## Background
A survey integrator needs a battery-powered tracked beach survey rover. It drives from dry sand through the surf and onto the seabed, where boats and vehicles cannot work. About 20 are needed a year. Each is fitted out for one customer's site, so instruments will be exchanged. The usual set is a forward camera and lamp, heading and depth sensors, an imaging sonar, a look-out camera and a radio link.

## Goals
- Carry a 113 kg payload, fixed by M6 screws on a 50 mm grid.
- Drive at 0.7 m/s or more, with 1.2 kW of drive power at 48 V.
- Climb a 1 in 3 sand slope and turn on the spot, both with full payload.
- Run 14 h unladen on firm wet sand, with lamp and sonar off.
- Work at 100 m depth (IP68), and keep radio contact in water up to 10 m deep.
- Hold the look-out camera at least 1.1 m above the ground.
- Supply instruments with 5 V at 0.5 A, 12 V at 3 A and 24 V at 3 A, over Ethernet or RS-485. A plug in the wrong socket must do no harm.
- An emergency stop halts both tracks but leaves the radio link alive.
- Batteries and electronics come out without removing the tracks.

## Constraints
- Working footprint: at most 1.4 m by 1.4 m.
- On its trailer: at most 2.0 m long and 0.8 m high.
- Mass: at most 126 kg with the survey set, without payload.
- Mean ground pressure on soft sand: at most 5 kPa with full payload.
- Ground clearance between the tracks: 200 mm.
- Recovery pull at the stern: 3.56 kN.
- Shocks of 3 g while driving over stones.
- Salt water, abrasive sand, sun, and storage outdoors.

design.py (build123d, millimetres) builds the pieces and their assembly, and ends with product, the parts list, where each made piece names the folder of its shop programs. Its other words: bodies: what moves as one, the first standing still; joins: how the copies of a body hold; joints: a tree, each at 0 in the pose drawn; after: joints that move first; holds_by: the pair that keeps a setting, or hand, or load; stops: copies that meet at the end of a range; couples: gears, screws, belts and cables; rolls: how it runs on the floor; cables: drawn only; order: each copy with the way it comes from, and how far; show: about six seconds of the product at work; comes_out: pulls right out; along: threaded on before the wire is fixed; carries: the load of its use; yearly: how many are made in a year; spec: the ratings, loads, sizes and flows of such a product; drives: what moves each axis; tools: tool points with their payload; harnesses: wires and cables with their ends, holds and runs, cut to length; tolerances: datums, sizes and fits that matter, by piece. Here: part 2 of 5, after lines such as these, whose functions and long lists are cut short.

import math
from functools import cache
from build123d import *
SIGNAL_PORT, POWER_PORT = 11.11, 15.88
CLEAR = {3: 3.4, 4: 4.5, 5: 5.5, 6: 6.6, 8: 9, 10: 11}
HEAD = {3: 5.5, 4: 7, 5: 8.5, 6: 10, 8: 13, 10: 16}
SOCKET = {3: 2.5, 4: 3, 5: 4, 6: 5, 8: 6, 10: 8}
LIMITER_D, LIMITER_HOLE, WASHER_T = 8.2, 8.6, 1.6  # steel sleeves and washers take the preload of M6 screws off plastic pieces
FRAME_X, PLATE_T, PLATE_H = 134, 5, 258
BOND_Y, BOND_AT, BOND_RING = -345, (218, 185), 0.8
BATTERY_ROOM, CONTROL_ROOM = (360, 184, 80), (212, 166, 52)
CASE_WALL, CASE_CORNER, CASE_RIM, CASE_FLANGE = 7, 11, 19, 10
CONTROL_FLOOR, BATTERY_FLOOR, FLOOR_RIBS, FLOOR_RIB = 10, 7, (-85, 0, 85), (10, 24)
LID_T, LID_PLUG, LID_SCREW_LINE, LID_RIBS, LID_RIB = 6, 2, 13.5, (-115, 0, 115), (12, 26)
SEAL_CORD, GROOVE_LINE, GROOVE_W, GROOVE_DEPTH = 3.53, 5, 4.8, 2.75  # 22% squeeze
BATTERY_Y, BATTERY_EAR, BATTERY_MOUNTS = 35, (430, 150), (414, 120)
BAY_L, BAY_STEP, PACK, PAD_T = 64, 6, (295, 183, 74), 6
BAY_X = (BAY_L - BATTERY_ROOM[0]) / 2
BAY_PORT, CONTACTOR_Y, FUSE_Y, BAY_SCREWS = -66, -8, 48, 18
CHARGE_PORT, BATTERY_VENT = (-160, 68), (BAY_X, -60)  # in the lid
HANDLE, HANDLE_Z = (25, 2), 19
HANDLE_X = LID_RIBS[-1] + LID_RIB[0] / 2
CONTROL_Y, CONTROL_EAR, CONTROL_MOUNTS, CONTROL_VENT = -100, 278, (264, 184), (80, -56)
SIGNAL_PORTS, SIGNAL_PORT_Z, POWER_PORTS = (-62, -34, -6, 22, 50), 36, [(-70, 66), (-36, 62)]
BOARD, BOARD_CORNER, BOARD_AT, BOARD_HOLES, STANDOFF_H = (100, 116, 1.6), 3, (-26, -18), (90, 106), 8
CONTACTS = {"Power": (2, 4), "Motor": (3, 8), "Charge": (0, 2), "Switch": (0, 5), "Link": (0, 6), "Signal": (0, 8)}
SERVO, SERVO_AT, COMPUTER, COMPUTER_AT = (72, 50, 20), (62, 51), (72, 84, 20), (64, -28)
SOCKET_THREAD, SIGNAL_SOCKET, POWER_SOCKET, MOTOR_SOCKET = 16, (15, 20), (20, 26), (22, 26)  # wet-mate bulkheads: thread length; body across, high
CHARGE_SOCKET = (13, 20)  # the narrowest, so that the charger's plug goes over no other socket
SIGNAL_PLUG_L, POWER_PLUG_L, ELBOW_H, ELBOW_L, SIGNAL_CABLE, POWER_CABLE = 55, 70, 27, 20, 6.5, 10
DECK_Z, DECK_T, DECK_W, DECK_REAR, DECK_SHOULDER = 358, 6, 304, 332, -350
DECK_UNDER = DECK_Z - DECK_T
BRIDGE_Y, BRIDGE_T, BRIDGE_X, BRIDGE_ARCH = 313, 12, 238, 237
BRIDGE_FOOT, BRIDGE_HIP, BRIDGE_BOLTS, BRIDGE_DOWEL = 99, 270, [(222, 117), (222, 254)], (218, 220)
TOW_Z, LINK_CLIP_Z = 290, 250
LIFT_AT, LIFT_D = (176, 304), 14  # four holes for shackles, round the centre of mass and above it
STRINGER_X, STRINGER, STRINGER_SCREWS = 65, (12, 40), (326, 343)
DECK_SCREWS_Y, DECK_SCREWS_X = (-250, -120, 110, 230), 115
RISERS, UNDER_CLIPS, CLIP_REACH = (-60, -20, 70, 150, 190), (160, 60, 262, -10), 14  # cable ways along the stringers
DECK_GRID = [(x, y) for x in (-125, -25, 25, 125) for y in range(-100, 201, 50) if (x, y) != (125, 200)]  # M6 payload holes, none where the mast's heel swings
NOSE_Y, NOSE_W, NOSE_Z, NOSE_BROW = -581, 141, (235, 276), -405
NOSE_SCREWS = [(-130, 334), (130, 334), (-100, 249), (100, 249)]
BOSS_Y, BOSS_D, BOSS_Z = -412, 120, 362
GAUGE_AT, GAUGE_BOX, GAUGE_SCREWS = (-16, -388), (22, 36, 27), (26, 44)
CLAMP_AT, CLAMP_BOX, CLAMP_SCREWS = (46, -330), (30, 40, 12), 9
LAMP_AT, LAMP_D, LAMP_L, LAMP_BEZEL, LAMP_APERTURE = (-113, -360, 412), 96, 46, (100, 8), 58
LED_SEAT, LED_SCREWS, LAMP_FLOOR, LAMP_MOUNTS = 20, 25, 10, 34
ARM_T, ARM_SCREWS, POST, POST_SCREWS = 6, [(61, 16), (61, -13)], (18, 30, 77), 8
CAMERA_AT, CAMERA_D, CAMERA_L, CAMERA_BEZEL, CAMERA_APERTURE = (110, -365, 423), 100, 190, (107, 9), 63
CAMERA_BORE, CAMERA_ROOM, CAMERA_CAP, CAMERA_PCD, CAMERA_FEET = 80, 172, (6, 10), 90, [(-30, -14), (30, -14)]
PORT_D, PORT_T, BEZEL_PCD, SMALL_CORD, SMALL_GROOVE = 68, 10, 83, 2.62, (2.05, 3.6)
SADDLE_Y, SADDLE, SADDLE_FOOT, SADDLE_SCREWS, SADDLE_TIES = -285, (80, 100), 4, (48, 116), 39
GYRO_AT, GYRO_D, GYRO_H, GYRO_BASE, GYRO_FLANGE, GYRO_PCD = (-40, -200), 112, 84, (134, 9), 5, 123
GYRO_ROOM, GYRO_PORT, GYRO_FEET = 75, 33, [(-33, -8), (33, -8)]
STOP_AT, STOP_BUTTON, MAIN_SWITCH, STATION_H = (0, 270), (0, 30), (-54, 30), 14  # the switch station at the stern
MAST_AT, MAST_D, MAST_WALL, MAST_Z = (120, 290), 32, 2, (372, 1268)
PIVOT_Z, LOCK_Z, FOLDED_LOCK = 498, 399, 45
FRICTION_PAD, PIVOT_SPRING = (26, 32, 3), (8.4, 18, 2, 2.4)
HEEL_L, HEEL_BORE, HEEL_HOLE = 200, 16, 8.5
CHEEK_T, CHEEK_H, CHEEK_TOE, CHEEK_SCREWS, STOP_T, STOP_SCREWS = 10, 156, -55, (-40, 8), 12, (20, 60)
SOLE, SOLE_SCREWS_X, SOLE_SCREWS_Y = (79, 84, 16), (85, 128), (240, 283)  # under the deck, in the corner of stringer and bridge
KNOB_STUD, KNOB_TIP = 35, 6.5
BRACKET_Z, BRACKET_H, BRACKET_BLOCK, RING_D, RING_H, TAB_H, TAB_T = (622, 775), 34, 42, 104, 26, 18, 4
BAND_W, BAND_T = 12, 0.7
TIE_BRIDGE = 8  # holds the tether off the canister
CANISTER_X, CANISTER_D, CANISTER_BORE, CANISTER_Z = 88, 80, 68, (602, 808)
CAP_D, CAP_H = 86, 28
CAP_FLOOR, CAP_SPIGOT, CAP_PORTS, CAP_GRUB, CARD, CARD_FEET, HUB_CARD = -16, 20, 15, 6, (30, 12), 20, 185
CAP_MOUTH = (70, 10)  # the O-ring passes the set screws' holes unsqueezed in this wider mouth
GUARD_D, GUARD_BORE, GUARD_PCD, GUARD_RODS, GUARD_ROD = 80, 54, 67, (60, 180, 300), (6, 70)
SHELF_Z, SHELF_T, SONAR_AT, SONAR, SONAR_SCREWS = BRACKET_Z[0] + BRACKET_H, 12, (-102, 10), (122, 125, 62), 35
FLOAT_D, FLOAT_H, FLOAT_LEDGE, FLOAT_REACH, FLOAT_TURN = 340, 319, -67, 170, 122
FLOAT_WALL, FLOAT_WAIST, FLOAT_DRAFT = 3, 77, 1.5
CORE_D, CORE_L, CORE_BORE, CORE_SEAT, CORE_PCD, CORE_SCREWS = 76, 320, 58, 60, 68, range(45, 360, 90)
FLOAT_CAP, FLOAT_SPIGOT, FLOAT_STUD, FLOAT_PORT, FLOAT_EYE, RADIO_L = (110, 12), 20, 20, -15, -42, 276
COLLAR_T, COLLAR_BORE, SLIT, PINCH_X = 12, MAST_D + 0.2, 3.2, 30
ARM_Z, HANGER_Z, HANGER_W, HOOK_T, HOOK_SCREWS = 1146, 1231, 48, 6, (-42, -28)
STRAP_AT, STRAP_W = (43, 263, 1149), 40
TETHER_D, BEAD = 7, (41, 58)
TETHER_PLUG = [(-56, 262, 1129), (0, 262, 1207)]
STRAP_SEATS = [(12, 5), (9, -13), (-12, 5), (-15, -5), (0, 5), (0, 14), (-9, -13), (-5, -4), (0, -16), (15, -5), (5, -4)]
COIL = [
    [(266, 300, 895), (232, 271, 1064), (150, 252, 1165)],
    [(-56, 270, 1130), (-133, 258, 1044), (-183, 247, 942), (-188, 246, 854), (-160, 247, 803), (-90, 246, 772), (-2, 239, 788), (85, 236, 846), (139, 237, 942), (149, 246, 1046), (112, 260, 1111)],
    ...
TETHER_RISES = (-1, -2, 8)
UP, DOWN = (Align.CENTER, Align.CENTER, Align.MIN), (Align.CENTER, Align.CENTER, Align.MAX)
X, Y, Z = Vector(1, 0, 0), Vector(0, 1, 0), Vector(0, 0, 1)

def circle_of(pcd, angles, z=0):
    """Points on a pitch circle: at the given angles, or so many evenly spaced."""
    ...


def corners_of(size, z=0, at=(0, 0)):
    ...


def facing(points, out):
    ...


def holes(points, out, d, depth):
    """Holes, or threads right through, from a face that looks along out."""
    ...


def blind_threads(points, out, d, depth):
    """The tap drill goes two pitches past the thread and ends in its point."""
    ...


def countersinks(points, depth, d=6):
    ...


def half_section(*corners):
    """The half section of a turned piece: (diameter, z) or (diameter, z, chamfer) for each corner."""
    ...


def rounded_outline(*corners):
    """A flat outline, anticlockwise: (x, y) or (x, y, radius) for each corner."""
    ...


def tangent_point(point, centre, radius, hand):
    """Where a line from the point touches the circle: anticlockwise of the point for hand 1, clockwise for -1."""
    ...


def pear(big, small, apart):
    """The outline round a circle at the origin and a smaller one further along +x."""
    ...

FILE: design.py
@cache
def make_o_ring(bore, cord):
    with BuildPart() as ring:
        Torus((bore + cord) / 2, cord / 2)
    return ring.part


# ---------------------------------------------------------------- battery and electronics cases


def case_outline(room, offset):
    with BuildSketch() as outline:
        RectangleRounded(room[0] + 2 * offset, room[1] + 2 * offset, CASE_CORNER + offset if offset < CASE_RIM else 8)
    return outline.sketch


def lid_screws(room, z):
    """One in each corner, one amid each end, and evenly spaced along the long sides."""
    x, y = room[0] / 2 + LID_SCREW_LINE, room[1] / 2 + LID_SCREW_LINE
    spans = round(2 * x / 125)
    return corners_of((2 * x - 5, 2 * y - 5), z) + [(side * x, 0, z) for side in (1, -1)] + [(x * (2 * k / spans - 1), side * y, z) for k in range(1, spans) for side in (1, -1)]


def unit_screws(size, z=0, at=(0, 0)):
    return corners_of((size[0] - 8, size[1] - 12), z, at)


def case_shell(room, floor):
    top = floor + room[2]
    with BuildPart() as case:
        extrude(case_outline(room, CASE_WALL), top)
        extrude(Plane.XY.offset(top) * case_outline(room, CASE_RIM), -CASE_FLANGE)
        extrude(Plane.XY.offset(top) * case_outline(room, 0), -room[2], mode=Mode.SUBTRACT)
        with BuildSketch(Plane.XY.offset(top)):
            add(case_outline(room, GROOVE_LINE + GROOVE_W / 2))
            add(case_outline(room, GROOVE_LINE - GROOVE_W / 2), mode=Mode.SUBTRACT)
        extrude(amount=-GROOVE_DEPTH, mode=Mode.SUBTRACT)
    return case.part


def case_lid(room):
    with BuildPart() as lid:
        extrude(case_outline(room, CASE_RIM), LID_T)
        extrude(case_outline(room, -0.2), -LID_PLUG)  # register
        holes(lid_screws(room, LID_T), Z, CLEAR[5], LID_T)
    return lid.part


@cache
def make_lid_seal(room):
    with BuildPart() as seal:
        path = case_outline(room, GROOVE_LINE).wire()
        with BuildSketch(Plane(path @ 0, z_dir=path % 0)):
            Circle(SEAL_CORD / 2)
        sweep(path=path)
    return seal.part


@cache
def make_battery_case():
    top, bay = BATTERY_FLOOR + BATTERY_ROOM[2], BATTERY_FLOOR + BAY_STEP
    with BuildPart() as case:
        add(case_shell(BATTERY_ROOM, BATTERY_FLOOR))
        with Locations(*[(x, 0) for x in FLOOR_RIBS]):
            Box(FLOOR_RIB[0], BATTERY_ROOM[1] + 2 * (CASE_WALL - 1), FLOOR_RIB[1], align=DOWN)
        with BuildSketch(Plane.XY.offset(top)):  # mounting ears
            RectangleRounded(*BATTERY_EAR, 6)
            add(case_outline(BATTERY_ROOM, CASE_RIM))
            fillet(vertices().filter_by(lambda v: abs(abs(v.Y) - BATTERY_EAR[1] / 2) < 0.1 and abs(v.X) < BATTERY_ROOM[0] / 2 + CASE_RIM + 1), 9)
            add(case_outline(BATTERY_ROOM, CASE_RIM - 9), mode=Mode.SUBTRACT)
        extrude(amount=-CASE_FLANGE)
        with BuildSketch(Plane.XY.offset(BATTERY_FLOOR)):  # the raised floor of the switch bay locates the pack
            add(case_outline(BATTERY_ROOM, 0))
            with Locations((BAY_L / 2, 0)):
                RectangleRounded(BATTERY_ROOM[0] - BAY_L, BATTERY_ROOM[1], CASE_CORNER, mode=Mode.SUBTRACT)
        extrude(amount=BAY_STEP)
        holes(lid_screws(BATTERY_ROOM, top), Z, 5, CASE_FLANGE)
        holes(corners_of(BATTERY_MOUNTS, top), Z, CLEAR[6], CASE_FLANGE)
        holes([(BAY_X, BAY_PORT, 0)], -Z, POWER_PORT, bay)
        blind_threads([(BAY_X + side * BAY_SCREWS, y, bay) for y in (CONTACTOR_Y, FUSE_Y) for side in (1, -1)], Z, 3, 6.5)
    return case.part


@cache
def make_battery_lid():
    with BuildPart() as lid:
        add(case_lid(BATTERY_ROOM))
        with BuildSketch(Plane.XY.offset(LID_T)), Locations(*[(x, 0) for x in LID_RIBS]):
            SlotOverall(BATTERY_ROOM[1] + 22, LID_RIB[0], rotation=90)
        extrude(amount=LID_RIB[1])
        holes([(*BATTERY_VENT, LID_T), (*CHARGE_PORT, LID_T)], Z, SIGNAL_PORT, LID_T + LID_PLUG)
        for side in (1, -1):
            holes([(side * HANDLE_X, 0, HANDLE_Z)], X * side, 5, LID_RIB[0])
    return lid.part


@cache
def make_battery_handle():
    (width, thick), top, low = HANDLE, LID_T + LID_RIB[1], HANDLE_Z - 10
    with BuildPart() as handle:
        with BuildSketch(Plane.XZ):
            add(rounded_outline((-HANDLE_X - thick, low), (HANDLE_X + thick, low), (HANDLE_X + thick, top + thick, thick), (-HANDLE_X - thick, top + thick, thick)))
            Rectangle(2 * HANDLE_X, 2 * top, mode=Mode.SUBTRACT)
        extrude(amount=width / 2, both=True)
        for side in (1, -1):
            holes([(side * (HANDLE_X + thick), 0, HANDLE_Z)], X * side, CLEAR[5], thick)
    return handle.part


@cache
def make_battery_pack():
    with BuildPart() as pack:
        with BuildSketch():
            RectangleRounded(PACK[0], PACK[1], CASE_CORNER)
        extrude(amount=PACK[2])
    return pack.part


@cache
def make_pack_pad():
    with BuildPart() as pad:
        with BuildSketch():
            RectangleRounded(PACK[0] - 15, PACK[1] - 15, CASE_CORNER)
        extrude(amount=PAD_T)
    return pad.part


@cache
def make_bay_unit(length, height):
    """Contactor or fuse holder, with a screw foot on each side."""
    with BuildPart() as unit:
        Box(28, length, height, align=UP)
        fillet(unit.edges().filter_by(Axis.Z), 2)
        Box(2 * BAY_SCREWS + 8, 10, 3, align=UP)
        holes([(side * BAY_SCREWS, 0, 3) for side in (1, -1)], Z, CLEAR[3], 3)
    return unit.part


@cache
def make_electronics_case():
    top = CONTROL_FLOOR + CONTROL_ROOM[2]
    with BuildPart() as case:
        add(case_shell(CONTROL_ROOM, CONTROL_FLOOR))
        with BuildSketch(Plane.XY.offset(top)):  # mounting ears
            RectangleRounded(CONTROL_EAR, CONTROL_ROOM[1] + 2 * CASE_RIM, 8)
            add(case_outline(CONTROL_ROOM, CASE_RIM - 9), mode=Mode.SUBTRACT)
            with Locations((CONTROL_EAR / 2, 0), (-CONTROL_EAR / 2, 0)):  # fingers reach the plugs' sleeves between the ears
                RectangleRounded(CONTROL_EAR - CONTROL_ROOM[0] - 2 * CASE_RIM, CONTROL_MOUNTS[1] - 24, CASE_CORNER, mode=Mode.SUBTRACT)
        extrude(amount=-CASE_FLANGE)
        holes(corners_of(CONTROL_MOUNTS, top), Z, CLEAR[6], CASE_FLANGE)
        holes(lid_screws(CONTROL_ROOM, top), Z, 5, CASE_FLANGE)
        holes([(x, y, 0) for x, y in POWER_PORTS], -Z, POWER_PORT, CONTROL_FLOOR)
        holes([(-CONTROL_ROOM[0] / 2 - CASE_WALL, y, SIGNAL_PORT_Z) for y in SIGNAL_PORTS], -X, SIGNAL_PORT, CASE_WALL)
        blind_threads(corners_of(BOARD_HOLES, CONTROL_FLOOR, BOARD_AT) + unit_screws(SERVO, CONTROL_FLOOR, SERVO_AT) + unit_screws(COMPUTER, CONTROL_FLOOR, COMPUTER_AT), Z, 3, 6)
    return case.part


@cache
def make_electronics_lid():
    with BuildPart() as lid:
        add(case_lid(CONTROL_ROOM))
        holes([(*CONTROL_VENT, LID_T)], Z, SIGNAL_PORT, LID_T + LID_PLUG)  # vacuum test port
    return lid.part


@cache
def make_power_board():
    with BuildPart() as board:
        with BuildSketch():
            RectangleRounded(BOARD[0], BOARD[1], BOARD_CORNER)
        extrude(amount=BOARD[2])
        holes(corners_of(BOARD_HOLES), -Z, 3.2, BOARD[2])
    return board.part


@cache
def make_cooled_unit(size):
    """Servo drive or computer, on a base plate that gives its heat to the case's floor."""
    with BuildPart() as unit:
        Box(size[0], size[1], 3, align=UP)
        Box(size[0] - 16, size[1], size[2], align=UP)
        holes(unit_screws(size), -Z, CLEAR[3], 3)
    return unit.part


@cache
def make_standoff():
    with BuildPart() as standoff:
        with BuildSketch():
            RegularPolygon(2.75, 6, major_radius=False)
        extrude(amount=STANDOFF_H)
        Cylinder(1.5, 5, align=DOWN)
        holes([(0, 0, STANDOFF_H)], Z, 3, 7.2)
    return standoff.part


def connector_size(kind):
    """Port, body, the plug's length and its cable."""
    heavy = {"Power": POWER_SOCKET, "Motor": MOTOR_SOCKET}
    return (POWER_PORT, heavy[kind], POWER_PLUG_L, POWER_CABLE) if kind in heavy else (SIGNAL_PORT, CHARGE_SOCKET if kind == "Charge" else SIGNAL_SOCKET, SIGNAL_PLUG_L, SIGNAL_CABLE)


def contacts(kind, z):
    inner, outer = CONTACTS[kind]
    return circle_of(4.6, inner, z) + circle_of(11.5 if inner else 6.5, [360 * (k + 0.5) / outer for k in range(outer)], z)


def plug_pins(kind):
    with Locations(*contacts(kind, connector_size(kind)[1][1])):
        Cylinder(0.6, 6, align=DOWN)


@cache
def make_bulkhead_connector(kind):
    thread, (d, high), *_ = connector_size(kind)
    with BuildPart() as connector:
        with BuildSketch():
            RegularPolygon(d / 2 + 1, 6, major_radius=False)
        extrude(amount=6)
        Cylinder(d / 2, high, align=UP)
        Cylinder(thread / 2, SOCKET_THREAD, align=DOWN)
        holes(contacts(kind, high), Z, 1.4, 7)
    return connector.part


@cache
def make_plug(kind):
    """Moulded plug with its locking sleeve; the origin is the bulkhead connector's."""
    _, (d, high), length, cable = connector_size(kind)
    with BuildPart() as plug:
        revolve(half_section((d, 7), (d + 4, 7, 0.5), (d + 4, high + 12, 1.5), (d, high + 12), (d, length - 15), (cable + 2, length), (0, length), (0, high), (d, high)), Axis.Z)
        plug_pins(kind)
    return plug.part


@cache
def make_elbow_plug():
    d, high = SIGNAL_SOCKET
    with BuildPart() as plug:
        revolve(half_section((d, 7), (d + 4, 7, 0.5), (d + 4, ELBOW_H + 8, 2), (0, ELBOW_H + 8), (0, high), (d, high)), Axis.Z)
        with Locations(*facing([(0, 0, ELBOW_H)], X)):
            Cone(5.8, 4.5, ELBOW_L, align=UP)
        plug_pins("Signal")
    return plug.part


@cache
def make_charge_cap():
    d, high = CHARGE_SOCKET
    with BuildPart() as cap:
        revolve(half_section((d, 7), (d + 4, 7, 0.5), (d + 4, high + 8, 2), (0, high + 8), (0, high), (d, high)), Axis.Z)
        plug_pins("Charge")
    return cap.part


@cache
def make_vent_plug():
    with BuildPart() as plug:
        with BuildSketch():
            RegularPolygon(8, 6, major_radius=False)
        extrude(amount=7)
        Cylinder(SIGNAL_PORT / 2, 9, align=DOWN)
    return plug.part


# ---------------------------------------------------------------- bridge, deck and nose


@cache
def make_bridge():
    """x across the vehicle, y the height above the ground."""
    half = [(112, BRIDGE_ARCH, 30), (194, BRIDGE_FOOT, 4), (BRIDGE_X, BRIDGE_FOOT, 4), (BRIDGE_X, BRIDGE_HIP, 10), (DECK_W / 2 - 2, DECK_UNDER)]
    with BuildPart() as bridge:
        with BuildSketch():
            add(rounded_outline((0, BRIDGE_ARCH), *half, (0, DECK_UNDER)))
            add(rounded_outline((25, 262, 10), (175, 262, 10), (125, 316, 10), (25, 316, 10)), mode=Mode.SUBTRACT)  # cable way
            add(rounded_outline((203, 135, 5), (203, 235, 5), (146, 235, 5)), mode=Mode.SUBTRACT)
            mirror(about=Plane.YZ)
        extrude(amount=BRIDGE_T, dir=Z)
        holes([(side * x, z, 0) for x, z in BRIDGE_BOLTS for side in (1, -1)], -Z, CLEAR[10], BRIDGE_T)
        holes([(side * BRIDGE_DOWEL[0], BRIDGE_DOWEL[1], 0) for side in (1, -1)], -Z, 8.3, BRIDGE_T)
        holes([(side * STRINGER_X, z, 0) for z in STRINGER_SCREWS for side in (1, -1)] + [(*p, 0) for p in NOSE_SCREWS], -Z, CLEAR[6], BRIDGE_T)
        holes([(side * x, DECK_UNDER - SOLE[2] / 2, 0) for x in SOLE_SCREWS_X for side in (1, -1)], -Z, CLEAR[6], BRIDGE_T)
        holes([(side * BOND_AT[0], BOND_AT[1], 0) for side in (1, -1)], -Z, 5, BRIDGE_T)
        holes([(0, TOW_Z, 0)], -Z, 16, BRIDGE_T)
        holes([(side * LIFT_AT[0], LIFT_AT[1], 0) for side in (1, -1)], -Z, LIFT_D, BRIDGE_T)
        holes([(0, LINK_CLIP_Z, 0)], -Z, 6, BRIDGE_T)
        blind_threads([(side * DECK_SCREWS_X, DECK_UNDER, BRIDGE_T / 2) for side in (1, -1)], Y, 6, 12)
    return bridge.part


@cache
def make_stringer():
    width, height = STRINGER
    with BuildPart() as stringer:
        Box(width, 2 * BRIDGE_Y, height, align=DOWN)
        for end in (1, -1):
            blind_threads([(0, end * BRIDGE_Y, z - DECK_UNDER) for z in STRINGER_SCREWS], Y * end, 6, 15)
        blind_threads([(0, y, 0) for y in DECK_SCREWS_Y], Z, 6, 12)
        blind_threads([(0, y, -height) for y in UNDER_CLIPS], -Z, 6, 12)
        holes([(width / 2, y - CLIP_REACH, -height / 2) for y in RISERS], X, 6, width)
        holes([(width / 2, y, -SOLE[2] / 2) for y in SOLE_SCREWS_Y], X, CLEAR[6], width)
    return stringer.part


def deck_screws():
    return [(side * STRINGER_X, y, 0) for y in DECK_SCREWS_Y for side in (1, -1)] + corners_of((2 * DECK_SCREWS_X, 2 * BRIDGE_Y + BRIDGE_T))


POST_AT = (LAMP_AT[0] + ARM_SCREWS[0][0], LAMP_AT[1] + LAMP_BEZEL[1] + LAMP_L + ARM_T + POST[1] / 2)
SADDLE_HOLES = corners_of(SADDLE_SCREWS, at=(CAMERA_AT[0], SADDLE_Y))
CLAMP_HOLES = [(CLAMP_AT[0] + side * CLAMP_SCREWS, CLAMP_AT[1], 0) for side in (1, -1)]
CHEEK_GAP = MAST_D + 2 * FRICTION_PAD[2]
CHEEK_X = (CHEEK_GAP + CHEEK_T) / 2
FOOT_SCREWS = [(POST_AT[0], POST_AT[1] + side * POST_SCREWS) for side in (1, -1)]
CHEEK_FEET = [(MAST_AT[0] + side * CHEEK_X, MAST_AT[1] + y) for side in (1, -1) for y in CHEEK_SCREWS]


@cache
def make_deck():
    half = [(NOSE_W / 2, NOSE_BROW, 20), (DECK_W / 2, DECK_SHOULDER, 10), (DECK_W / 2, DECK_REAR, 12)]
    with BuildPart() as deck:
        with BuildSketch():
            add(rounded_outline(*half, *[(-x, y, r) for x, y, r in half[::-1]]))
            with Locations((0, BOSS_Y)):
                Circle(BOSS_D / 2 + 1, mode=Mode.SUBTRACT)
        extrude(amount=-DECK_T)
        countersinks(deck_screws(), DECK_T)
        holes([(*p, 0) for p in DECK_GRID] + SADDLE_HOLES, Z, 6, DECK_T)
        holes([(*p, 0) for p in FOOT_SCREWS + CHEEK_FEET], Z, CLEAR[6], DECK_T)
        holes(CLAMP_HOLES, Z, 5, DECK_T)
        holes([(side * (STRINGER_X + 17), y, 0) for y in RISERS for side in (1, -1)], Z, 26, DECK_T)  # plugs pass these
        holes([(*STOP_AT, 0)], Z, 22.3, DECK_T)
        with Locations(GYRO_AT):
            holes(circle_of(GYRO_PCD, 4), Z, 5, DECK_T)
            holes([(0, GYRO_PORT, 0)], Z, 26, DECK_T)
    return deck.part


def nose_body(wall):
    """The faceted wedge, or the room in it."""
    back, side, tip = -BRIDGE_Y - BRIDGE_T, DECK_W / 2 - 2, NOSE_W / 2
    brow, shoulder, corner = Vector(tip, NOSE_BROW, DECK_UNDER), Vector(side, DECK_SHOULDER, DECK_UNDER), Vector(tip, NOSE_Y, NOSE_Z[1])
    with BuildPart() as body:
        with Locations((0, back - 3.5 * wall, NOSE_Z[0])):
            Box(2 * (side - wall), back - NOSE_Y - 4.5 * wall, DECK_UNDER - NOSE_Z[0] - wall, align=(Align.CENTER, Align.MAX, Align.MIN))
        split(bisect_by=Plane(corner, z_dir=X.cross(brow - corner)).offset(-wall), keep=Keep.BOTTOM)
        for out in ((shoulder - corner).cross(Z), (shoulder - corner).cross(brow - corner)):  # flanks and cheeks
            for hand in (1, -1):
                split(bisect_by=Plane((hand * tip, NOSE_Y, NOSE_Z[1]), z_dir=(hand * out.X, out.Y, out.Z)).offset(-wall), keep=Keep.BOTTOM)
    return body.part


@cache
def make_nose():
    wall = 4  # open below and free-flooding
    with BuildPart() as nose:
        add(nose_body(0))
        with Locations((0, BOSS_Y, BOSS_Z)):
            Cylinder(BOSS_D / 2, 50, align=DOWN)
        chamfer(nose.edges().sort_by(Axis.Z)[-1], 1)
        add(nose_body(wall), mode=Mode.SUBTRACT)
        holes([(0, BOSS_Y, BOSS_Z - 9)], Z, BOSS_D - 2 * wall, 50)
        holes([(0, BOSS_Y - 30, BOSS_Z)], Z, 4, 9)  # lets the air out
        holes([(x, -BRIDGE_Y - BRIDGE_T, z) for x, z in NOSE_SCREWS], Y, 7, 3.5 * wall)  # inserts M6
        holes([(GAUGE_AT[0] + x, GAUGE_AT[1], BOSS_Z) for x in GAUGE_SCREWS], Z, 5, 9)  # inserts M4
        holes([(side * STRINGER_X, -BRIDGE_Y - BRIDGE_T, z) for z in STRINGER_SCREWS for side in (1, -1)], Y, 12, 3.5 * wall)  # room for screw heads and tips
        holes([(x, y, DECK_UNDER) for x, y, _ in SADDLE_HOLES[::2] + CLAMP_HOLES], Z, 9, wall)
    return nose.part


@cache
def make_depth_gauge():
    with BuildPart() as gauge:
        Box(*GAUGE_BOX, align=UP)
        fillet(gauge.edges().filter_by(Axis.Z), 1.5)
        Box(GAUGE_SCREWS[1] + 7, 16, 4, align=(Align.MIN, Align.CENTER, Align.MIN))
        holes([(x, 0, 0) for x in GAUGE_SCREWS], -Z, CLEAR[4], 4)
    return gauge.part


@cache
def make_cable_clamp():
    with BuildPart() as clamp:
        Box(*CLAMP_BOX, align=UP)
        fillet(clamp.edges().filter_by(Axis.Z), 2)
        with BuildSketch(Plane.XZ):
            SlotOverall(2 * (SIGNAL_CABLE - 0.7), SIGNAL_CABLE, rotation=90)  # squeezes the jacket by 0.7
        extrude(amount=CLAMP_BOX[1], both=True, mode=Mode.SUBTRACT)
        holes([(side * CLAMP_SCREWS, 0, 0) for side in (1, -1)], -Z, CLEAR[5], CLAMP_BOX[2])
    return clamp.part


@cache
def make_p_clip(cable, screw):
    with BuildPart() as clip:
        with BuildSketch(Plane.XZ):
            Rectangle(CLIP_REACH + 7, 3, align=(Align.MIN, Align.MIN))
            with Locations((0, cable / 2 + 1.5)):
                Circle(cable / 2 + 1.5)
                Circle(cable / 2, mode=Mode.SUBTRACT)
        extrude(amount=6, both=True)
        holes([(CLIP_REACH, 0, 0)], -Z, screw + 0.4, 3)
    return clip.part


@cache
def make_eye_bolt(d, collar, length):
    """DIN 580: the eye's bore is as wide as the collar."""
    with BuildPart() as eye:
        revolve(half_section((0, -length), (d, -length, 0.1 * d), (d, 0), (collar, 0), (collar, 0.15 * collar), (collar / 4, collar / 3), (0, collar / 3)), Axis.Z)
        with Locations(Location((0, 0, 0.87 * collar), (90, 0, 0))):
            Torus(0.7 * collar, 0.2 * collar)
    return eye.part


@cache
def make_stop_switch():
    """The station's body. Collars keep the payload, the tether and stones off the stop button and the main switch."""
    with BuildPart() as switch:
        revolve(half_section((0, -40), (12, -40), (20, -30), (20, -18), (22, -18), (22, 0), (0, 0)), Axis.Z)
        with BuildSketch():
            Circle(17)
            with Locations(STOP_BUTTON):
                add(pear(30, 22, STOP_BUTTON[0] - MAIN_SWITCH[0]), rotation=180)
        extrude(amount=STATION_H)
        with BuildSketch(Plane.XY.offset(STATION_H)):
            for at, r in ((STOP_BUTTON, 29), (MAIN_SWITCH, 21)):
                with Locations(at):
                    Circle(r)
                    Circle(r - 3, mode=Mode.SUBTRACT)
                    Rectangle(r, 2 * r, mode=Mode.SUBTRACT)  # open fore and aft, for the hand and to drain
        extrude(amount=19)
    return switch.part


@cache
def make_main_switch_knob():
    with BuildPart() as knob:
        Cylinder(12, 5, align=UP)
        Box(7, 22, 17, align=UP)
        fillet(knob.faces().sort_by(Axis.Z)[-1].edges(), 2)
    return knob.part


@cache
def make_stop_button():
    with BuildPart() as button:
        revolve(half_section((0, 0), (20, 0), (20, 7), (40, 7, 1), (40, 19, 4), (0, 19)), Axis.Z)
    return button.part


# ---------------------------------------------------------------- lamp, camera and gyro


def window_seat(front, aperture):
    """Corners of the window's bore, with the groove of its O-ring."""
    groove, top = PORT_D + 2 * SMALL_GROOVE[0], front - (PORT_T - SMALL_GROOVE[1]) / 2
    return [(PORT_D + 0.2, front, 0.5), (PORT_D + 0.2, top), (groove, top), (groove, top - SMALL_GROOVE[1]), (PORT_D + 0.2, top - SMALL_GROOVE[1]), (PORT_D + 0.2, front - PORT_T - 0.2), (aperture, front - PORT_T - 0.2)]


def bezel(size, aperture, screws):
    """Twelve holes in a ring: some take the screws, the others a pin spanner or a guard."""
    d, thick = size
    with BuildPart() as ring:
        revolve(half_section((aperture, 0), (d, 0), (d, thick, 1), (aperture, thick, 2)), Axis.Z)
        holes(circle_of(BEZEL_PCD, screws, thick), Z, CLEAR[4], thick)
        holes(circle_of(BEZEL_PCD, screws, thick), Z, 8, 4)
        holes(circle_of(BEZEL_PCD, [a for a in range(0, 360, 30) if a * screws % 360], thick), Z, 6.5, 6)
    return ring.part


@cache
def make_lamp_bezel():
    with BuildPart() as ring:
        add(bezel(LAMP_BEZEL, LAMP_APERTURE, 4))
    return ring.part


@cache
def make_camera_bezel():
    with BuildPart() as ring:
        add(bezel(CAMERA_BEZEL, CAMERA_APERTURE, 6))
    return ring.part


@cache
def make_window():
    with BuildPart() as window:
        revolve(half_section((0, 0), (PORT_D, 0, 0.8), (PORT_D, PORT_T, 0.8), (0, PORT_T)), Axis.Z)
    return window.part


@cache
def make_lamp_housing():
    ledge = LAMP_L - LED_SEAT - 2
    with BuildPart() as housing:
        revolve(half_section((0, 0), (LAMP_D, 0, 3), (LAMP_D, LAMP_L, 0.5), *window_seat(LAMP_L, LAMP_APERTURE), (LAMP_APERTURE, ledge), (40, ledge), (40, LAMP_FLOOR), (0, LAMP_FLOOR)), Axis.Z)
        holes([(0, 0, 0)], -Z, SIGNAL_PORT, LAMP_FLOOR)
        blind_threads(circle_of(BEZEL_PCD, 4, LAMP_L), Z, 4, 9.5)
        blind_threads(circle_of(2 * LED_SCREWS, (90, 270), ledge), Z, 3, 7)
        blind_threads(circle_of(2 * LAMP_MOUNTS, (90, 270)), -Z, 5, 11.5)
    return housing.part


@cache
def make_led_plate():
    with BuildPart() as plate:
        Cylinder(LAMP_APERTURE / 2 - 0.3, 2, align=UP)
        holes([(0, 0, 0)], -Z, 8, 2)
        holes(circle_of(2 * LED_SCREWS, (90, 270)), -Z, CLEAR[3], 2)
    return plate.part


@cache
def make_led():
    with BuildPart() as led:
        Cylinder(5.5, 5, align=UP)
        fillet(led.edges().sort_by(Axis.Z)[-1], 4)
    return led.part


@cache
def make_lamp_arm():
    reach = ARM_SCREWS[0][0] + POST[0] / 2
    with BuildPart() as arm:
        with BuildSketch():
            Circle(LAMP_D / 2 - 4)
            add(rounded_outline((0, -40), (reach, -40, 4), (reach, 23, 4), (0, 23)))
        extrude(amount=ARM_T)
        holes([(0, 0, 0)], -Z, 24, ARM_T)
        holes(circle_of(2 * LAMP_MOUNTS, (90, 270)) + [(*p, 0) for p in ARM_SCREWS], -Z, CLEAR[5], ARM_T)
    return arm.part


@cache
def make_lamp_post():
    with BuildPart() as post:
        Box(*POST, align=UP)
        blind_threads([(0, side * POST_SCREWS, 0) for side in (1, -1)], -Z, 6, 16)
        blind_threads([(0, -POST[1] / 2, LAMP_AT[2] - DECK_Z + z) for _, z in ARM_SCREWS], -Y, 5, 12)
    return post.part


@cache
def make_camera_housing():
    with BuildPart() as housing:
        revolve(half_section((CAMERA_BORE, 0, 1), (CAMERA_D, 0, 0.5), (CAMERA_D, CAMERA_L, 0.5), *window_seat(CAMERA_L, 60), (60, CAMERA_ROOM), (CAMERA_BORE, CAMERA_ROOM)), Axis.Z)
        blind_threads(circle_of(BEZEL_PCD, range(30, 360, 60), CAMERA_L), Z, 4, 9.5)
        blind_threads(circle_of(CAMERA_PCD, 4), -Z, 4, 9.5)
    return housing.part


@cache
def make_camera_cap():
    flange, plug = CAMERA_CAP
    spigot, root = CAMERA_BORE - 0.1, CAMERA_BORE - 2 * SMALL_GROOVE[0]
    with BuildPart() as cap:
        revolve(half_section((0, -flange), (CAMERA_D, -flange, 1), (CAMERA_D, 0, 0.5), (spigot, 0), (spigot, 3.5), (root, 3.5), (root, 3.5 + SMALL_GROOVE[1]), (spigot, 3.5 + SMALL_GROOVE[1]), (spigot, plug, 0.8), (0, plug)), Axis.Z)
        holes([(0, 0, plug)], Z, SIGNAL_PORT, flange + plug)
        holes(circle_of(CAMERA_PCD, 4), Z, CLEAR[4], flange)
        blind_threads([(*p, plug) for p in CAMERA_FEET], Z, 3, 6.5)
    return cap.part


@cache
def make_camera_module():
    """Zoom block and its network encoder on their chassis."""
    with BuildPart() as module:
        with Locations((0, CAMERA_FEET[0][1])):
            Box(68, 9, 3, align=UP)
            Box(44, 9, 60, align=UP)
        with Locations((0, 0, 60)):
            Box(48, 50, 80, align=UP)
        holes([(*p, 0) for p in CAMERA_FEET], -Z, CLEAR[3], 3)
    return module.part


@cache
def make_camera_lens():
    with BuildPart() as lens:
        revolve(half_section((0, 140), (46, 140), (46, 164), (40, 164), (34, 160), (26, 160), (20, 162), (0, 163)), Axis.Z)
    return lens.part


@cache
def make_camera_saddle():
    axis = CAMERA_AT[2] - DECK_Z
    with BuildPart() as saddle:
        Box(SADDLE[0], SADDLE_SCREWS[1] + 16, SADDLE_FOOT, align=UP)
        fillet(saddle.edges().filter_by(Axis.Z), 6)
        Box(*SADDLE, axis - 32, align=UP)
        holes([(0, SADDLE[1] / 2, axis)], Y, CAMERA_D, SADDLE[1])
        with Locations((0, SADDLE_TIES), (0, -SADDLE_TIES)):
            Box(SADDLE[0], 9, 2, align=UP, mode=Mode.SUBTRACT)  # ways for the straps
        holes(corners_of(SADDLE_SCREWS), -Z, LIMITER_HOLE, SADDLE_FOOT)
    return saddle.part


@cache
def make_camera_strap():
    """A heavy cable tie round the camera and under its saddle."""
    with BuildPart() as strap:
        with BuildSketch():
            for grow, mode in ((1.5, Mode.ADD), (0, Mode.SUBTRACT)):
                x, y = SADDLE[0] / 2 + grow, DECK_Z + 2 - CAMERA_AT[2] - grow
                tx, ty = tangent_point((x, y), (0, 0), CAMERA_D / 2 + grow, 1)
                Circle(CAMERA_D / 2 + grow, mode=mode)
                Polygon((-x, y), (x, y), (tx, ty), (-tx, ty), align=None, mode=mode)
        extrude(amount=3.8, both=True)
    return strap.part


@cache
def make_gyro_base():
    d, thick = GYRO_BASE
    line = GYRO_D / 2 - 1
    with BuildPart() as base:
        Cylinder(d / 2, thick, align=UP)
        with BuildSketch(Plane.XY.offset(thick)):
            Circle(line + SMALL_GROOVE[1] / 2)
            Circle(line - SMALL_GROOVE[1] / 2, mode=Mode.SUBTRACT)
        extrude(amount=-SMALL_GROOVE[0], mode=Mode.SUBTRACT)
        holes(circle_of(GYRO_PCD, 4), -Z, CLEAR[5], thick)
        holes([(0, GYRO_PORT, 0)], -Z, SIGNAL_PORT, thick)
        blind_threads([(*p, thick) for p in GYRO_FEET], Z, 3, 5.8)
    return base.part


@cache
def make_gyro_cover():
    bore = GYRO_D - 10
    with BuildPart() as cover:
        revolve(half_section((bore, 0, 0.5), (GYRO_BASE[0], 0, 0.5), (GYRO_BASE[0], GYRO_FLANGE, 0.5), (GYRO_D, GYRO_FLANGE), (GYRO_D, GYRO_H - 6), (GYRO_D - 24, GYRO_H), (0, GYRO_H), (0, GYRO_ROOM), (bore, GYRO_ROOM)), Axis.Z)
        holes(circle_of(GYRO_PCD, 4), -Z, CLEAR[5], GYRO_FLANGE)
    return cover.part


@cache
def make_gyro():
    with BuildPart() as gyro:
        with Locations((0, GYRO_FEET[0][1])):
            Box(56, 50, 44, align=UP)
            fillet(gyro.edges().filter_by(Axis.Z), 6)
            Box(74, 14, 3, align=UP)
        holes([(*p, 0) for p in GYRO_FEET], -Z, CLEAR[3], 3)
    return gyro.part


# ---------------------------------------------------------------- mast


def heel_holes():
    """The pivot, and the holes in which the knob's stud pins the mast upright and, from the other side, folded."""
    holes([(MAST_D / 2, 0, PIVOT_Z - MAST_Z[0])], X, HEEL_HOLE, MAST_D)
    holes([(MAST_D / 2, 0, LOCK_Z - MAST_Z[0])], X, HEEL_HOLE, MAST_D / 2)
    holes([(-MAST_D / 2, 0, PIVOT_Z - FOLDED_LOCK - MAST_Z[0])], -X, HEEL_HOLE, MAST_D / 2)


@cache
def make_mast_tube():
    with BuildPart() as tube:
        with BuildSketch():
            Circle(MAST_D / 2)
            Circle(MAST_D / 2 - MAST_WALL, mode=Mode.SUBTRACT)
        extrude(amount=MAST_Z[1] - MAST_Z[0])
        heel_holes()
    return tube.part


@cache
def make_mast_heel():
    """Bonded liner that carries the pivot and the lock; its bore drains the mast."""
    d = MAST_D - 2 * MAST_WALL - 0.3
    with BuildPart() as heel:
        revolve(half_section((HEEL_BORE, 0), (d, 0), (d, HEEL_L, 1), (HEEL_BORE, HEEL_L)), Axis.Z)
        heel_holes()
    return heel.part


def cheek_plate(*front):
    """x runs aft from the mast's axis, y up from the deck."""
    back = MAST_D / 2 + STOP_T
    with BuildPart() as cheek:
        extrude(rounded_outline((CHEEK_TOE, 0), (back, 0), (back, CHEEK_H, 10), *front), CHEEK_T / 2, both=True)
        holes([(0, PIVOT_Z - DECK_Z, CHEEK_T / 2)], Z, HEEL_HOLE, CHEEK_T)
        holes([(back - STOP_T / 2, y, CHEEK_T / 2) for y in STOP_SCREWS], Z, CLEAR[6], CHEEK_T)
        blind_threads([(x, 0, 0) for x in CHEEK_SCREWS], -Y, 6, 16)
    return cheek.part


@cache
def make_mast_cheek():
    with BuildPart() as cheek:
        add(cheek_plate((-14, CHEEK_H, 10), (CHEEK_TOE, 25, 20)))
        holes([(0, LOCK_Z - DECK_Z, CHEEK_T / 2)], Z, 8, CHEEK_T)
    return cheek.part


@cache
def make_far_cheek():
    """For transport the star knob is moved to its ear, where it pins the folded mast."""
    ear = -FOLDED_LOCK - 14
    with BuildPart() as cheek:
        add(cheek_plate((ear, CHEEK_H, 12), (ear, CHEEK_H - 28, 10), (-30, CHEEK_H - 52, 12), (CHEEK_TOE, 25, 20)))
        holes([(-FOLDED_LOCK, PIVOT_Z - DECK_Z, CHEEK_T / 2)], Z, 8, CHEEK_T)
    return cheek.part


@cache
def make_friction_pad():
    """A saddle that turns with the mast and rubs on a cheek; the origin lies on the mast's axis."""
    width, length, thick = FRICTION_PAD
    with BuildPart() as pad:
        with BuildSketch():
            Rectangle(MAST_D / 2 + thick, width, align=(Align.MIN, Align.CENTER))
            Circle(MAST_D / 2, mode=Mode.SUBTRACT)
        extrude(amount=length / 2, both=True)
        holes([(MAST_D / 2 + thick, 0, 0)], X, HEEL_HOLE, MAST_D / 2)
    return pad.part


@cache
def make_pivot_spring():
    bore, outside, thick, high = PIVOT_SPRING
    with BuildPart() as spring:
        revolve(half_section((bore, high - thick), (outside - 2, 0), (outside, 0), (outside, thick), (bore + 2, high), (bore, high)), Axis.Z)
    return spring.part


@cache
def make_mast_stop():
    """The heel of the upright mast meets its front; the folded mast lies on its top. Its upper half is eased, so that the cheeks can close on the pads."""
    top, waist, half = PIVOT_Z - MAST_D / 2 - DECK_Z, STOP_SCREWS[1] + 10, CHEEK_GAP / 2
    with BuildPart() as stop:
        with BuildSketch(Plane.XZ):
            Polygon((-half, 0), (half, 0), (half, waist), (half - 2, top), (2 - half, top), (-half, waist), align=None)
        extrude(amount=STOP_T / 2, both=True)
        holes([(half, 0, z) for z in STOP_SCREWS], X, 6, CHEEK_GAP)
    return stop.part


SOLE_X = STRINGER_X + STRINGER[0] / 2


@cache
def make_mast_sole():
    """Leads the mast's moment past the deck into stringer and bridge, in whose corner its origin lies."""
    with BuildPart() as sole:
        Box(*SOLE, align=(Align.MIN, Align.MAX, Align.MAX))
        holes([(x - SOLE_X, y - BRIDGE_Y, 0) for x, y in CHEEK_FEET], Z, CLEAR[6], SOLE[2])
        blind_threads([(0, y - BRIDGE_Y, -SOLE[2] / 2) for y in SOLE_SCREWS_Y], -X, 6, 15)
        blind_threads([(x - SOLE_X, 0, -SOLE[2] / 2) for x in SOLE_SCREWS_X], Y, 6, 15)
    return sole.part


def mast_tab():
    """The tongue that a hose clamp binds to the mast."""
    with BuildSketch() as tab:
        with Locations((0, TAB_T)):
            Circle(MAST_D / 2)
        Rectangle(24, MAST_D, align=(Align.CENTER, Align.MIN), mode=Mode.INTERSECT)
        Circle(MAST_D / 2, mode=Mode.SUBTRACT)
    return tab.sketch


def mast_bore(height):
    """Printed 0.4 over size, with the play away from the tongue."""
    holes([(0, -0.2, 0)], -Z, MAST_D + 0.4, height)


def canister_ring():
    groove = BAND_W / 2 + 1
    return half_section((CANISTER_D, -RING_H / 2), (RING_D, -RING_H / 2, 2), (RING_D, -groove), (RING_D - 2, -groove), (RING_D - 2, groove), (RING_D, groove), (RING_D, RING_H / 2, 2), (CANISTER_D, RING_H / 2))


@cache
def make_canister_bracket():
    """The origin lies on the mast's axis."""
    with BuildPart() as bracket:
        with Locations((CANISTER_X, 0, BRACKET_H / 2)):
            add(make_canister_keeper(), rotation=(0, 0, 180))
        with BuildSketch():
            RectangleRounded(BRACKET_BLOCK, BRACKET_BLOCK, 6)
        extrude(amount=BRACKET_H)
        with Locations((0, 0, BRACKET_H / 2)):
            Box(CANISTER_X - CANISTER_D / 2 - 4, 30, RING_H, align=(Align.MIN, Align.CENTER, Align.CENTER))
        with BuildSketch(Plane.XY.offset(BRACKET_H / 2)), Locations((CANISTER_X, 0)):  # way for the band
            Circle(RING_D / 2 + 2)
            Circle(RING_D / 2 - 1, mode=Mode.SUBTRACT)
        extrude(amount=BAND_W / 2 + 1, both=True, mode=Mode.SUBTRACT)
        mast_bore(BRACKET_H)
        extrude(mast_tab(), -TAB_H)
    return bracket.part


@cache
def make_canister_keeper():
    with BuildPart() as keeper:
        revolve(canister_ring(), Axis.Z)
        split(bisect_by=Plane.YZ.offset(1))
        with BuildSketch(Plane.XZ), Locations((RING_D / 2, 0)):  # tie bridge over the band
            RectangleRounded(2 * TIE_BRIDGE, RING_H - 4, 3)
            with Locations((1.5, 0)):
                Rectangle(5, BAND_W + 2, mode=Mode.SUBTRACT)
        extrude(amount=TIE_BRIDGE / 2, both=True)
    return keeper.part


@cache
def make_hose_clamp(d, stretch=0):
    """A worm-drive band round a diameter, or round the mast and a tongue at +y."""
    with BuildPart() as clamp:
        with BuildSketch(), Locations((0, stretch / 2)):
            for across, mode in ((d + 2 * BAND_T, Mode.ADD), (d, Mode.SUBTRACT)):
                if stretch:
                    SlotCenterToCenter(stretch, across, rotation=90, mode=mode)
                else:
                    Circle(across / 2, mode=mode)
        extrude(amount=BAND_W / 2, both=True)
        with Locations(*facing([(0, -d / 2 - 4.2, 0)], X)):
            Cylinder(4, 24)  # worm
    return clamp.part

@cache
def make_canister_tube():
    length, (mouth, deep) = CANISTER_Z[1] - CANISTER_Z[0], CAP_MOUTH
    end = [(CANISTER_BORE, deep + 2), (mouth, deep - 0.5), (mouth, 0, 0.7), (CANISTER_D, 0, 0.5)]
    with BuildPart() as tube:
        revolve(half_section(*end, *[(c[0], length - c[1], *c[2:]) for c in end[::-1]]), Axis.Z)
        for side in (1, -1):
            holes([(0, side * CANISTER_D / 2, z) for z in (CAP_GRUB, length - CAP_GRUB)], Y * side, 3, 8)
    return tube.part


@cache
def make_canister_cap():
    spigot, root, floor = CANISTER_BORE - 0.15, CANISTER_BORE - 2 * SMALL_GROOVE[0], CAP_FLOOR
    neck, step = CAP_MOUTH[0] - 0.3, CAP_MOUTH[1] - 0.5
    grooves = [(neck, 0), (neck, CAP_GRUB - 1.8), (CANISTER_BORE - 4, CAP_GRUB - 1.8), (CANISTER_BORE - 4, CAP_GRUB + 1.8), (neck, CAP_GRUB + 1.8), (neck, step), (spigot, step),
               (spigot, 13), (root, 13), (root, 13 + SMALL_GROOVE[1]), (spigot, 13 + SMALL_GROOVE[1])]
    with BuildPart() as cap:
        revolve(half_section((0, -CAP_H), (CAP_D, -CAP_H, 6), (CAP_D, 0, 0.5), *grooves, (spigot, CAP_SPIGOT, 1), (54, CAP_SPIGOT, 0.5), (54, floor), (0, floor)), Axis.Z)
        holes([(0, side * CAP_PORTS, floor) for side in (1, -1)], Z, SIGNAL_PORT, 12)
        blind_threads([(side * CARD_FEET, 0, floor) for side in (1, -1)], Z, 3, 7)
        blind_threads(circle_of(GUARD_PCD, GUARD_RODS, -CAP_H), -Z, 4, 10)
    return cap.part


@cache
def make_guard_ring():
    """Keeps the tether's coils off the plugs on the canister."""
    with BuildPart() as ring:
        with BuildSketch():
            Circle(GUARD_D / 2)
            Circle(GUARD_BORE / 2, mode=Mode.SUBTRACT)
        extrude(amount=PLATE_T)
        holes(circle_of(GUARD_PCD, GUARD_RODS), -Z, CLEAR[4], PLATE_T)
    return ring.part


@cache
def make_guard_rod():
    d, length = GUARD_ROD
    with BuildPart() as rod:
        revolve(half_section((0, -8), (4, -8, 0.4), (4, 0), (d, 0), (d, length), (4, length), (4, length - 10), (0, length - 10)), Axis.Z)
    return rod.part


@cache
def make_card(length):
    """The mast's hub or the float's radio, on its foot."""
    with BuildPart() as card:
        Box(2 * CARD_FEET + 8, CARD[1], 2, align=UP)
        Box(*CARD, length, align=UP)
        holes([(side * CARD_FEET, 0, 0) for side in (1, -1)], -Z, CLEAR[3], 2)
    return card.part


@cache
def make_sonar_shelf():
    """Its eye is shut in between the lower canister bracket and its own band, which take the overhang's moment."""
    x, y = SONAR_AT
    with BuildPart() as shelf:
        extrude(rounded_outline((x - 60, y - 50, 6), (x + 50, y - 50, 10), (-24, -27, 10), (26, -27, 14), (26, 34, 18), (-24, 34, 10), (x + 50, y + 50, 10), (x - 60, y + 50, 6)), SHELF_T)
        mast_bore(SHELF_T)
        extrude(Plane.XY.offset(SHELF_T) * mast_tab(), TAB_H)
        holes([(x + side * SONAR_SCREWS, y, 0) for side in (1, -1)], -Z, LIMITER_HOLE, SHELF_T)
    return shelf.part


@cache
def make_sonar():
    width, length, height = SONAR
    with BuildPart() as sonar:
        with BuildSketch(Plane.XZ):
            add(rounded_outline((-width / 2, 0, 10), (width / 2, 0, 10), (width / 2, 38, 14), (26, height, 10), (-26, height, 10), (-width / 2, 38, 14)))
        extrude(amount=length / 2, both=True)
        fillet(sonar.faces().filter_by(Axis.Y).edges(), 6)
        with BuildSketch(Plane.XZ.offset(length / 2)), Locations((0, 21)):
            SlotOverall(width - 20, 22)  # acoustic window
        extrude(amount=-3, mode=Mode.SUBTRACT)
        holes([(side * SONAR_SCREWS, 0, 0) for side in (1, -1)], -Z, 6, 13)
    return sonar.part


def pinch_collar():
    """Bore, slit and screw hole of a collar whose lugs point to +x."""
    holes([(0, 0, 0)], -Z, COLLAR_BORE, COLLAR_T)
    Box(100, SLIT, COLLAR_T, align=(Align.MIN, Align.CENTER, Align.MIN), mode=Mode.SUBTRACT)
    holes([(PINCH_X, -13, COLLAR_T / 2)], -Y, CLEAR[6], 13)
    holes([(PINCH_X, 13, COLLAR_T / 2)], Y, 6, 13)


@cache
def make_float_arm():
    end = -FLOAT_REACH - 16
    with BuildPart() as arm:
        extrude(rounded_outline((end, -16, 12), (0, -27, 24), (22, -13, 6), (40, -13, 3), (40, 13, 3), (22, 13, 6), (0, 27, 24), (end, 16, 12)), COLLAR_T)
        pinch_collar()
        holes([(-FLOAT_REACH, 0, 0)], -Z, CLEAR[8], COLLAR_T)
    return arm.part


@cache
def make_hanger():
    half = HANGER_W / 2
    with BuildPart() as hanger:
        extrude(rounded_outline((-50, -half, 3), (12, -half, 8), (22, -13, 6), (52, -13, 5), (52, 13, 5), (22, 13, 6), (12, half, 8), (-20, half, 12), (-50, 0, 8)), COLLAR_T)
        pinch_collar()
        blind_threads([(x, -half, COLLAR_T / 2) for x in HOOK_SCREWS], -Y, 5, 12)
    return hanger.part


@cache
def make_coil_hook():
    """x from the mast's axis, y up from the hanger's underside."""
    with BuildPart() as hook:
        extrude(rounded_outline((-106, -51, 6), (-38, -51, 6), (-35, -1, 3), (-20, -1, 3), (-20, 13, 3), (-52, 13, 5), (-55, -39, 1.5), (-99, -39, 1.5), (-99, -19, 3), (-106, -19, 3)), HOOK_T)
        holes([(x, COLLAR_T / 2, 0) for x in HOOK_SCREWS], -Z, CLEAR[5], HOOK_T)
    return hook.part


@cache
def make_coil_strap():
    with BuildPart() as strap:
        with BuildSketch():
            add(pear(22, 5.8, 40))
            add(pear(20.5, 4.3, 40), mode=Mode.SUBTRACT)
            Polygon((0, 20.5), (52, 19), (52, 20.5), (0, 22), align=None)
        extrude(amount=STRAP_W / 2, both=True)
    return strap.part


@cache
def make_mast_cap():
    spigot = MAST_D - 2 * MAST_WALL - 0.3
    with BuildPart() as cap:
        revolve(half_section((0, -20), (spigot, -20, 1), (spigot, 0), (MAST_D + 2, 0), (MAST_D + 2, 6, 1), (0, 6)), Axis.Z)
        holes([(0, 0, 6)], Z, 8, 26)
    return cap.part


@cache
def make_masthead_camera():
    with BuildPart() as camera:
        with Locations((16, 0, 0)):
            Box(50, 46, 50, align=UP)
        fillet(camera.edges(), 9)
        with Locations(*facing([(0, 0, 20)], -X)):
            Cylinder(11, 31, align=UP)  # connector boss
        Cylinder(12, 8, align=UP)
        Cylinder(4, 14, align=DOWN)  # stud M8
        holes([(16, -23, 27)], -Y, 24, 3)
    return camera.part


@cache
def make_masthead_lens():
    with BuildPart() as lens:
        Cylinder(12, 4, align=UP)
        fillet(lens.edges().sort_by(Axis.Z)[-1], 1)
    return lens.part


def float_section():
    """Half of the hull's outside: a ball with a ledge, round a bore that has draft from the parting line at its equator."""
    r, top, skirt = FLOAT_D / 2, FLOAT_H / 2, math.radians(4)
    mouth, crown = FLOAT_WAIST / 2 + top * math.tan(math.radians(FLOAT_DRAFT)), math.sqrt(r**2 - top**2)
    ledge, under = (r / math.cos(skirt) + FLOAT_LEDGE * math.tan(skirt), FLOAT_LEDGE), (math.sqrt(r**2 - FLOAT_LEDGE**2), FLOAT_LEDGE)
    with BuildSketch(Plane.XZ) as section:
        with BuildLine():
            dome = RadiusArc((crown, top), (r * math.cos(skirt), -r * math.sin(skirt)), r)
            Polyline(dome @ 1, ledge, under)
            RadiusArc(under, (crown, -top), r)
            Polyline((crown, -top), (mouth, -top), (FLOAT_WAIST / 2, 0), (mouth, top), (crown, top))
        make_face()
        for corner in (ledge, under, (crown, top), (crown, -top), (mouth, top), (mouth, -top)):
            fillet(vertices().sort_by_distance((*corner, 0))[0], 3 if corner == under else 6)
    return section.sketch


@cache
def make_float():
    """It stays at the surface; deep runs are made without it."""
    # the moulding's vent is welded shut
    with BuildPart() as hull:
        revolve(float_section(), Axis.Z)
        revolve(Face(float_section().wire().offset_2d(-FLOAT_WALL)), Axis.Z, mode=Mode.SUBTRACT)
    return hull.part


@cache
def make_float_core():
    """The radio's dry room; its two caps keep the hull on it."""
    end = CORE_L / 2
    half = [(CORE_D, end, 1), (CORE_SEAT, end, 1), (CORE_SEAT, end - FLOAT_SPIGOT - 2), (CORE_BORE, end - FLOAT_SPIGOT - 2)]
    with BuildPart() as core:
        revolve(half_section(*half, *[(c[0], -c[1], *c[2:]) for c in half[::-1]]), Axis.Z)
        for side in (1, -1):
            blind_threads(circle_of(CORE_PCD, CORE_SCREWS, side * end), Z * side, 4, 13.5)
    return core.part


def float_end():
    (d, thick), spigot, root = FLOAT_CAP, CORE_SEAT - 0.25, CORE_SEAT - 2 * SMALL_GROOVE[0]
    with BuildPart() as end:
        revolve(half_section((0, -FLOAT_SPIGOT), (spigot, -FLOAT_SPIGOT, 1), (spigot, -4 - SMALL_GROOVE[1]), (root, -4 - SMALL_GROOVE[1]), (root, -4), (spigot, -4), (spigot, 0), (d, 0, 0.5), (d, thick, 3), (0, thick)), Axis.Z)
        holes(circle_of(CORE_PCD, CORE_SCREWS), -Z, CLEAR[4], thick)
        holes([(FLOAT_PORT, 0, thick)], Z, SIGNAL_PORT, thick + FLOAT_SPIGOT)
    return end.part


@cache
def make_float_cap():
    """Closes the core over the antennas, and takes a vent plug."""
    with BuildPart() as cap:
        add(float_end())
    return cap.part


@cache
def make_float_keel():
    """Takes the radio, its socket, the towing eye and the stowing knob. Its 1.3 kg right the float with 1.9 N m, so a tow of 3 N heels it 17 degrees."""
    thick = FLOAT_CAP[1]
    with BuildPart() as keel:
        add(float_end())
        holes([(FLOAT_EYE, 0, thick)], Z, 6, thick)
        blind_threads([(FLOAT_STUD, 0, thick)], Z, 8, KNOB_STUD - COLLAR_T + 2)
        blind_threads([(0, side * CARD_FEET, -FLOAT_SPIGOT) for side in (1, -1)], -Z, 3, 7)
    return keel.part


@cache
def make_radio_collar():
    """Steadies the radio's free end in the core."""
    with BuildPart() as collar:
        with BuildSketch():
            Circle(CORE_BORE / 2 + 0.5)
            Rectangle(*CARD, mode=Mode.SUBTRACT)
        extrude(amount=12)
    return collar.part


def tether_way():
    """The stowed tether's heading at each of its points, in their order."""
    x, y, z = STRAP_AT
    seats = [(x, y + dy, z + dz) for dy, dz in STRAP_SEATS]
    points = [p for turn, seat in zip(COIL, seats + TETHER_PLUG[:1]) for p in (*turn, seat)]
    chords = [(Vector(b) - Vector(a)).normalized() for a, b in zip(points, points[1:])]
    headings = [Vector(TETHER_RISES), *[-X if p in seats else a + b for p, a, b in zip(points[1:], chords, chords[1:])], PLUG_WAY]
    return {p: heading.normalized() for p, heading in zip(points, headings)}


PLUG_WAY = Vector(TETHER_PLUG[1]) - Vector(TETHER_PLUG[0])
TETHER_WAY = tether_way()


@cache
def make_tether():
    spots = [(Vector(p), heading) for p, heading in TETHER_WAY.items()]
    with BuildPart() as tether:
        with BuildLine():
            for (a, leaving), (b, arriving) in zip(spots, spots[1:]):  # two tangent arcs from point to point
                chord, mean, bend = b - a, leaving + arriving, 2 - 2 * leaving.dot(arriving)
                leg = (math.sqrt(chord.dot(mean) ** 2 + bend * chord.dot(chord)) - chord.dot(mean)) / bend
                joint = (a + b + (leaving - arriving) * leg) / 2
                TangentArc(a, joint, tangent=leaving)
                TangentArc(b, joint, tangent=-arriving)
        with BuildSketch(Plane(spots[0][0], z_dir=spots[0][1])):
            Circle(TETHER_D / 2)
        sweep()
    return tether.part


@cache
def make_bead():
    across, length = BEAD
    with BuildPart() as bead:
        with BuildSketch(Plane.XZ):
            with BuildLine():
                side = ThreePointArc((8, -length / 2), (across / 2, 0), (8, length / 2))
                Polyline(side @ 1, (TETHER_D / 2, length / 2), (TETHER_D / 2, -length / 2), side @ 0)
            make_face()
        revolve(axis=Axis.Z)
    return bead.part


@cache
def make_tether_plug():
    """The mated in-line pair between the tether and the float's pigtail."""
    length = PLUG_WAY.length
    with BuildPart() as plug:
        revolve(half_section((0, 0), (9, 0), (14, 22), (18, 24), (18, length - 24), (14, length - 22), (8, length), (0, length)), Axis.Z)
    return plug.part


# ---------------------------------------------------------------- fasteners


def key_socket(top, across, depth):
    with BuildSketch(Plane.XY.offset(top)) as socket:
        RegularPolygon(across / 2, 6, major_radius=False)
    extrude(socket.sketch, -depth, mode=Mode.SUBTRACT)


@cache
def make_cap_screw(d, length):
    with BuildPart() as screw:
        revolve(half_section((0, -length), (d, -length, 0.1 * d), (d, 0), (HEAD[d], 0), (HEAD[d], d, 0.1 * d), (0, d)), Axis.Z)
        key_socket(d, SOCKET[d], 0.55 * d)
    return screw.part
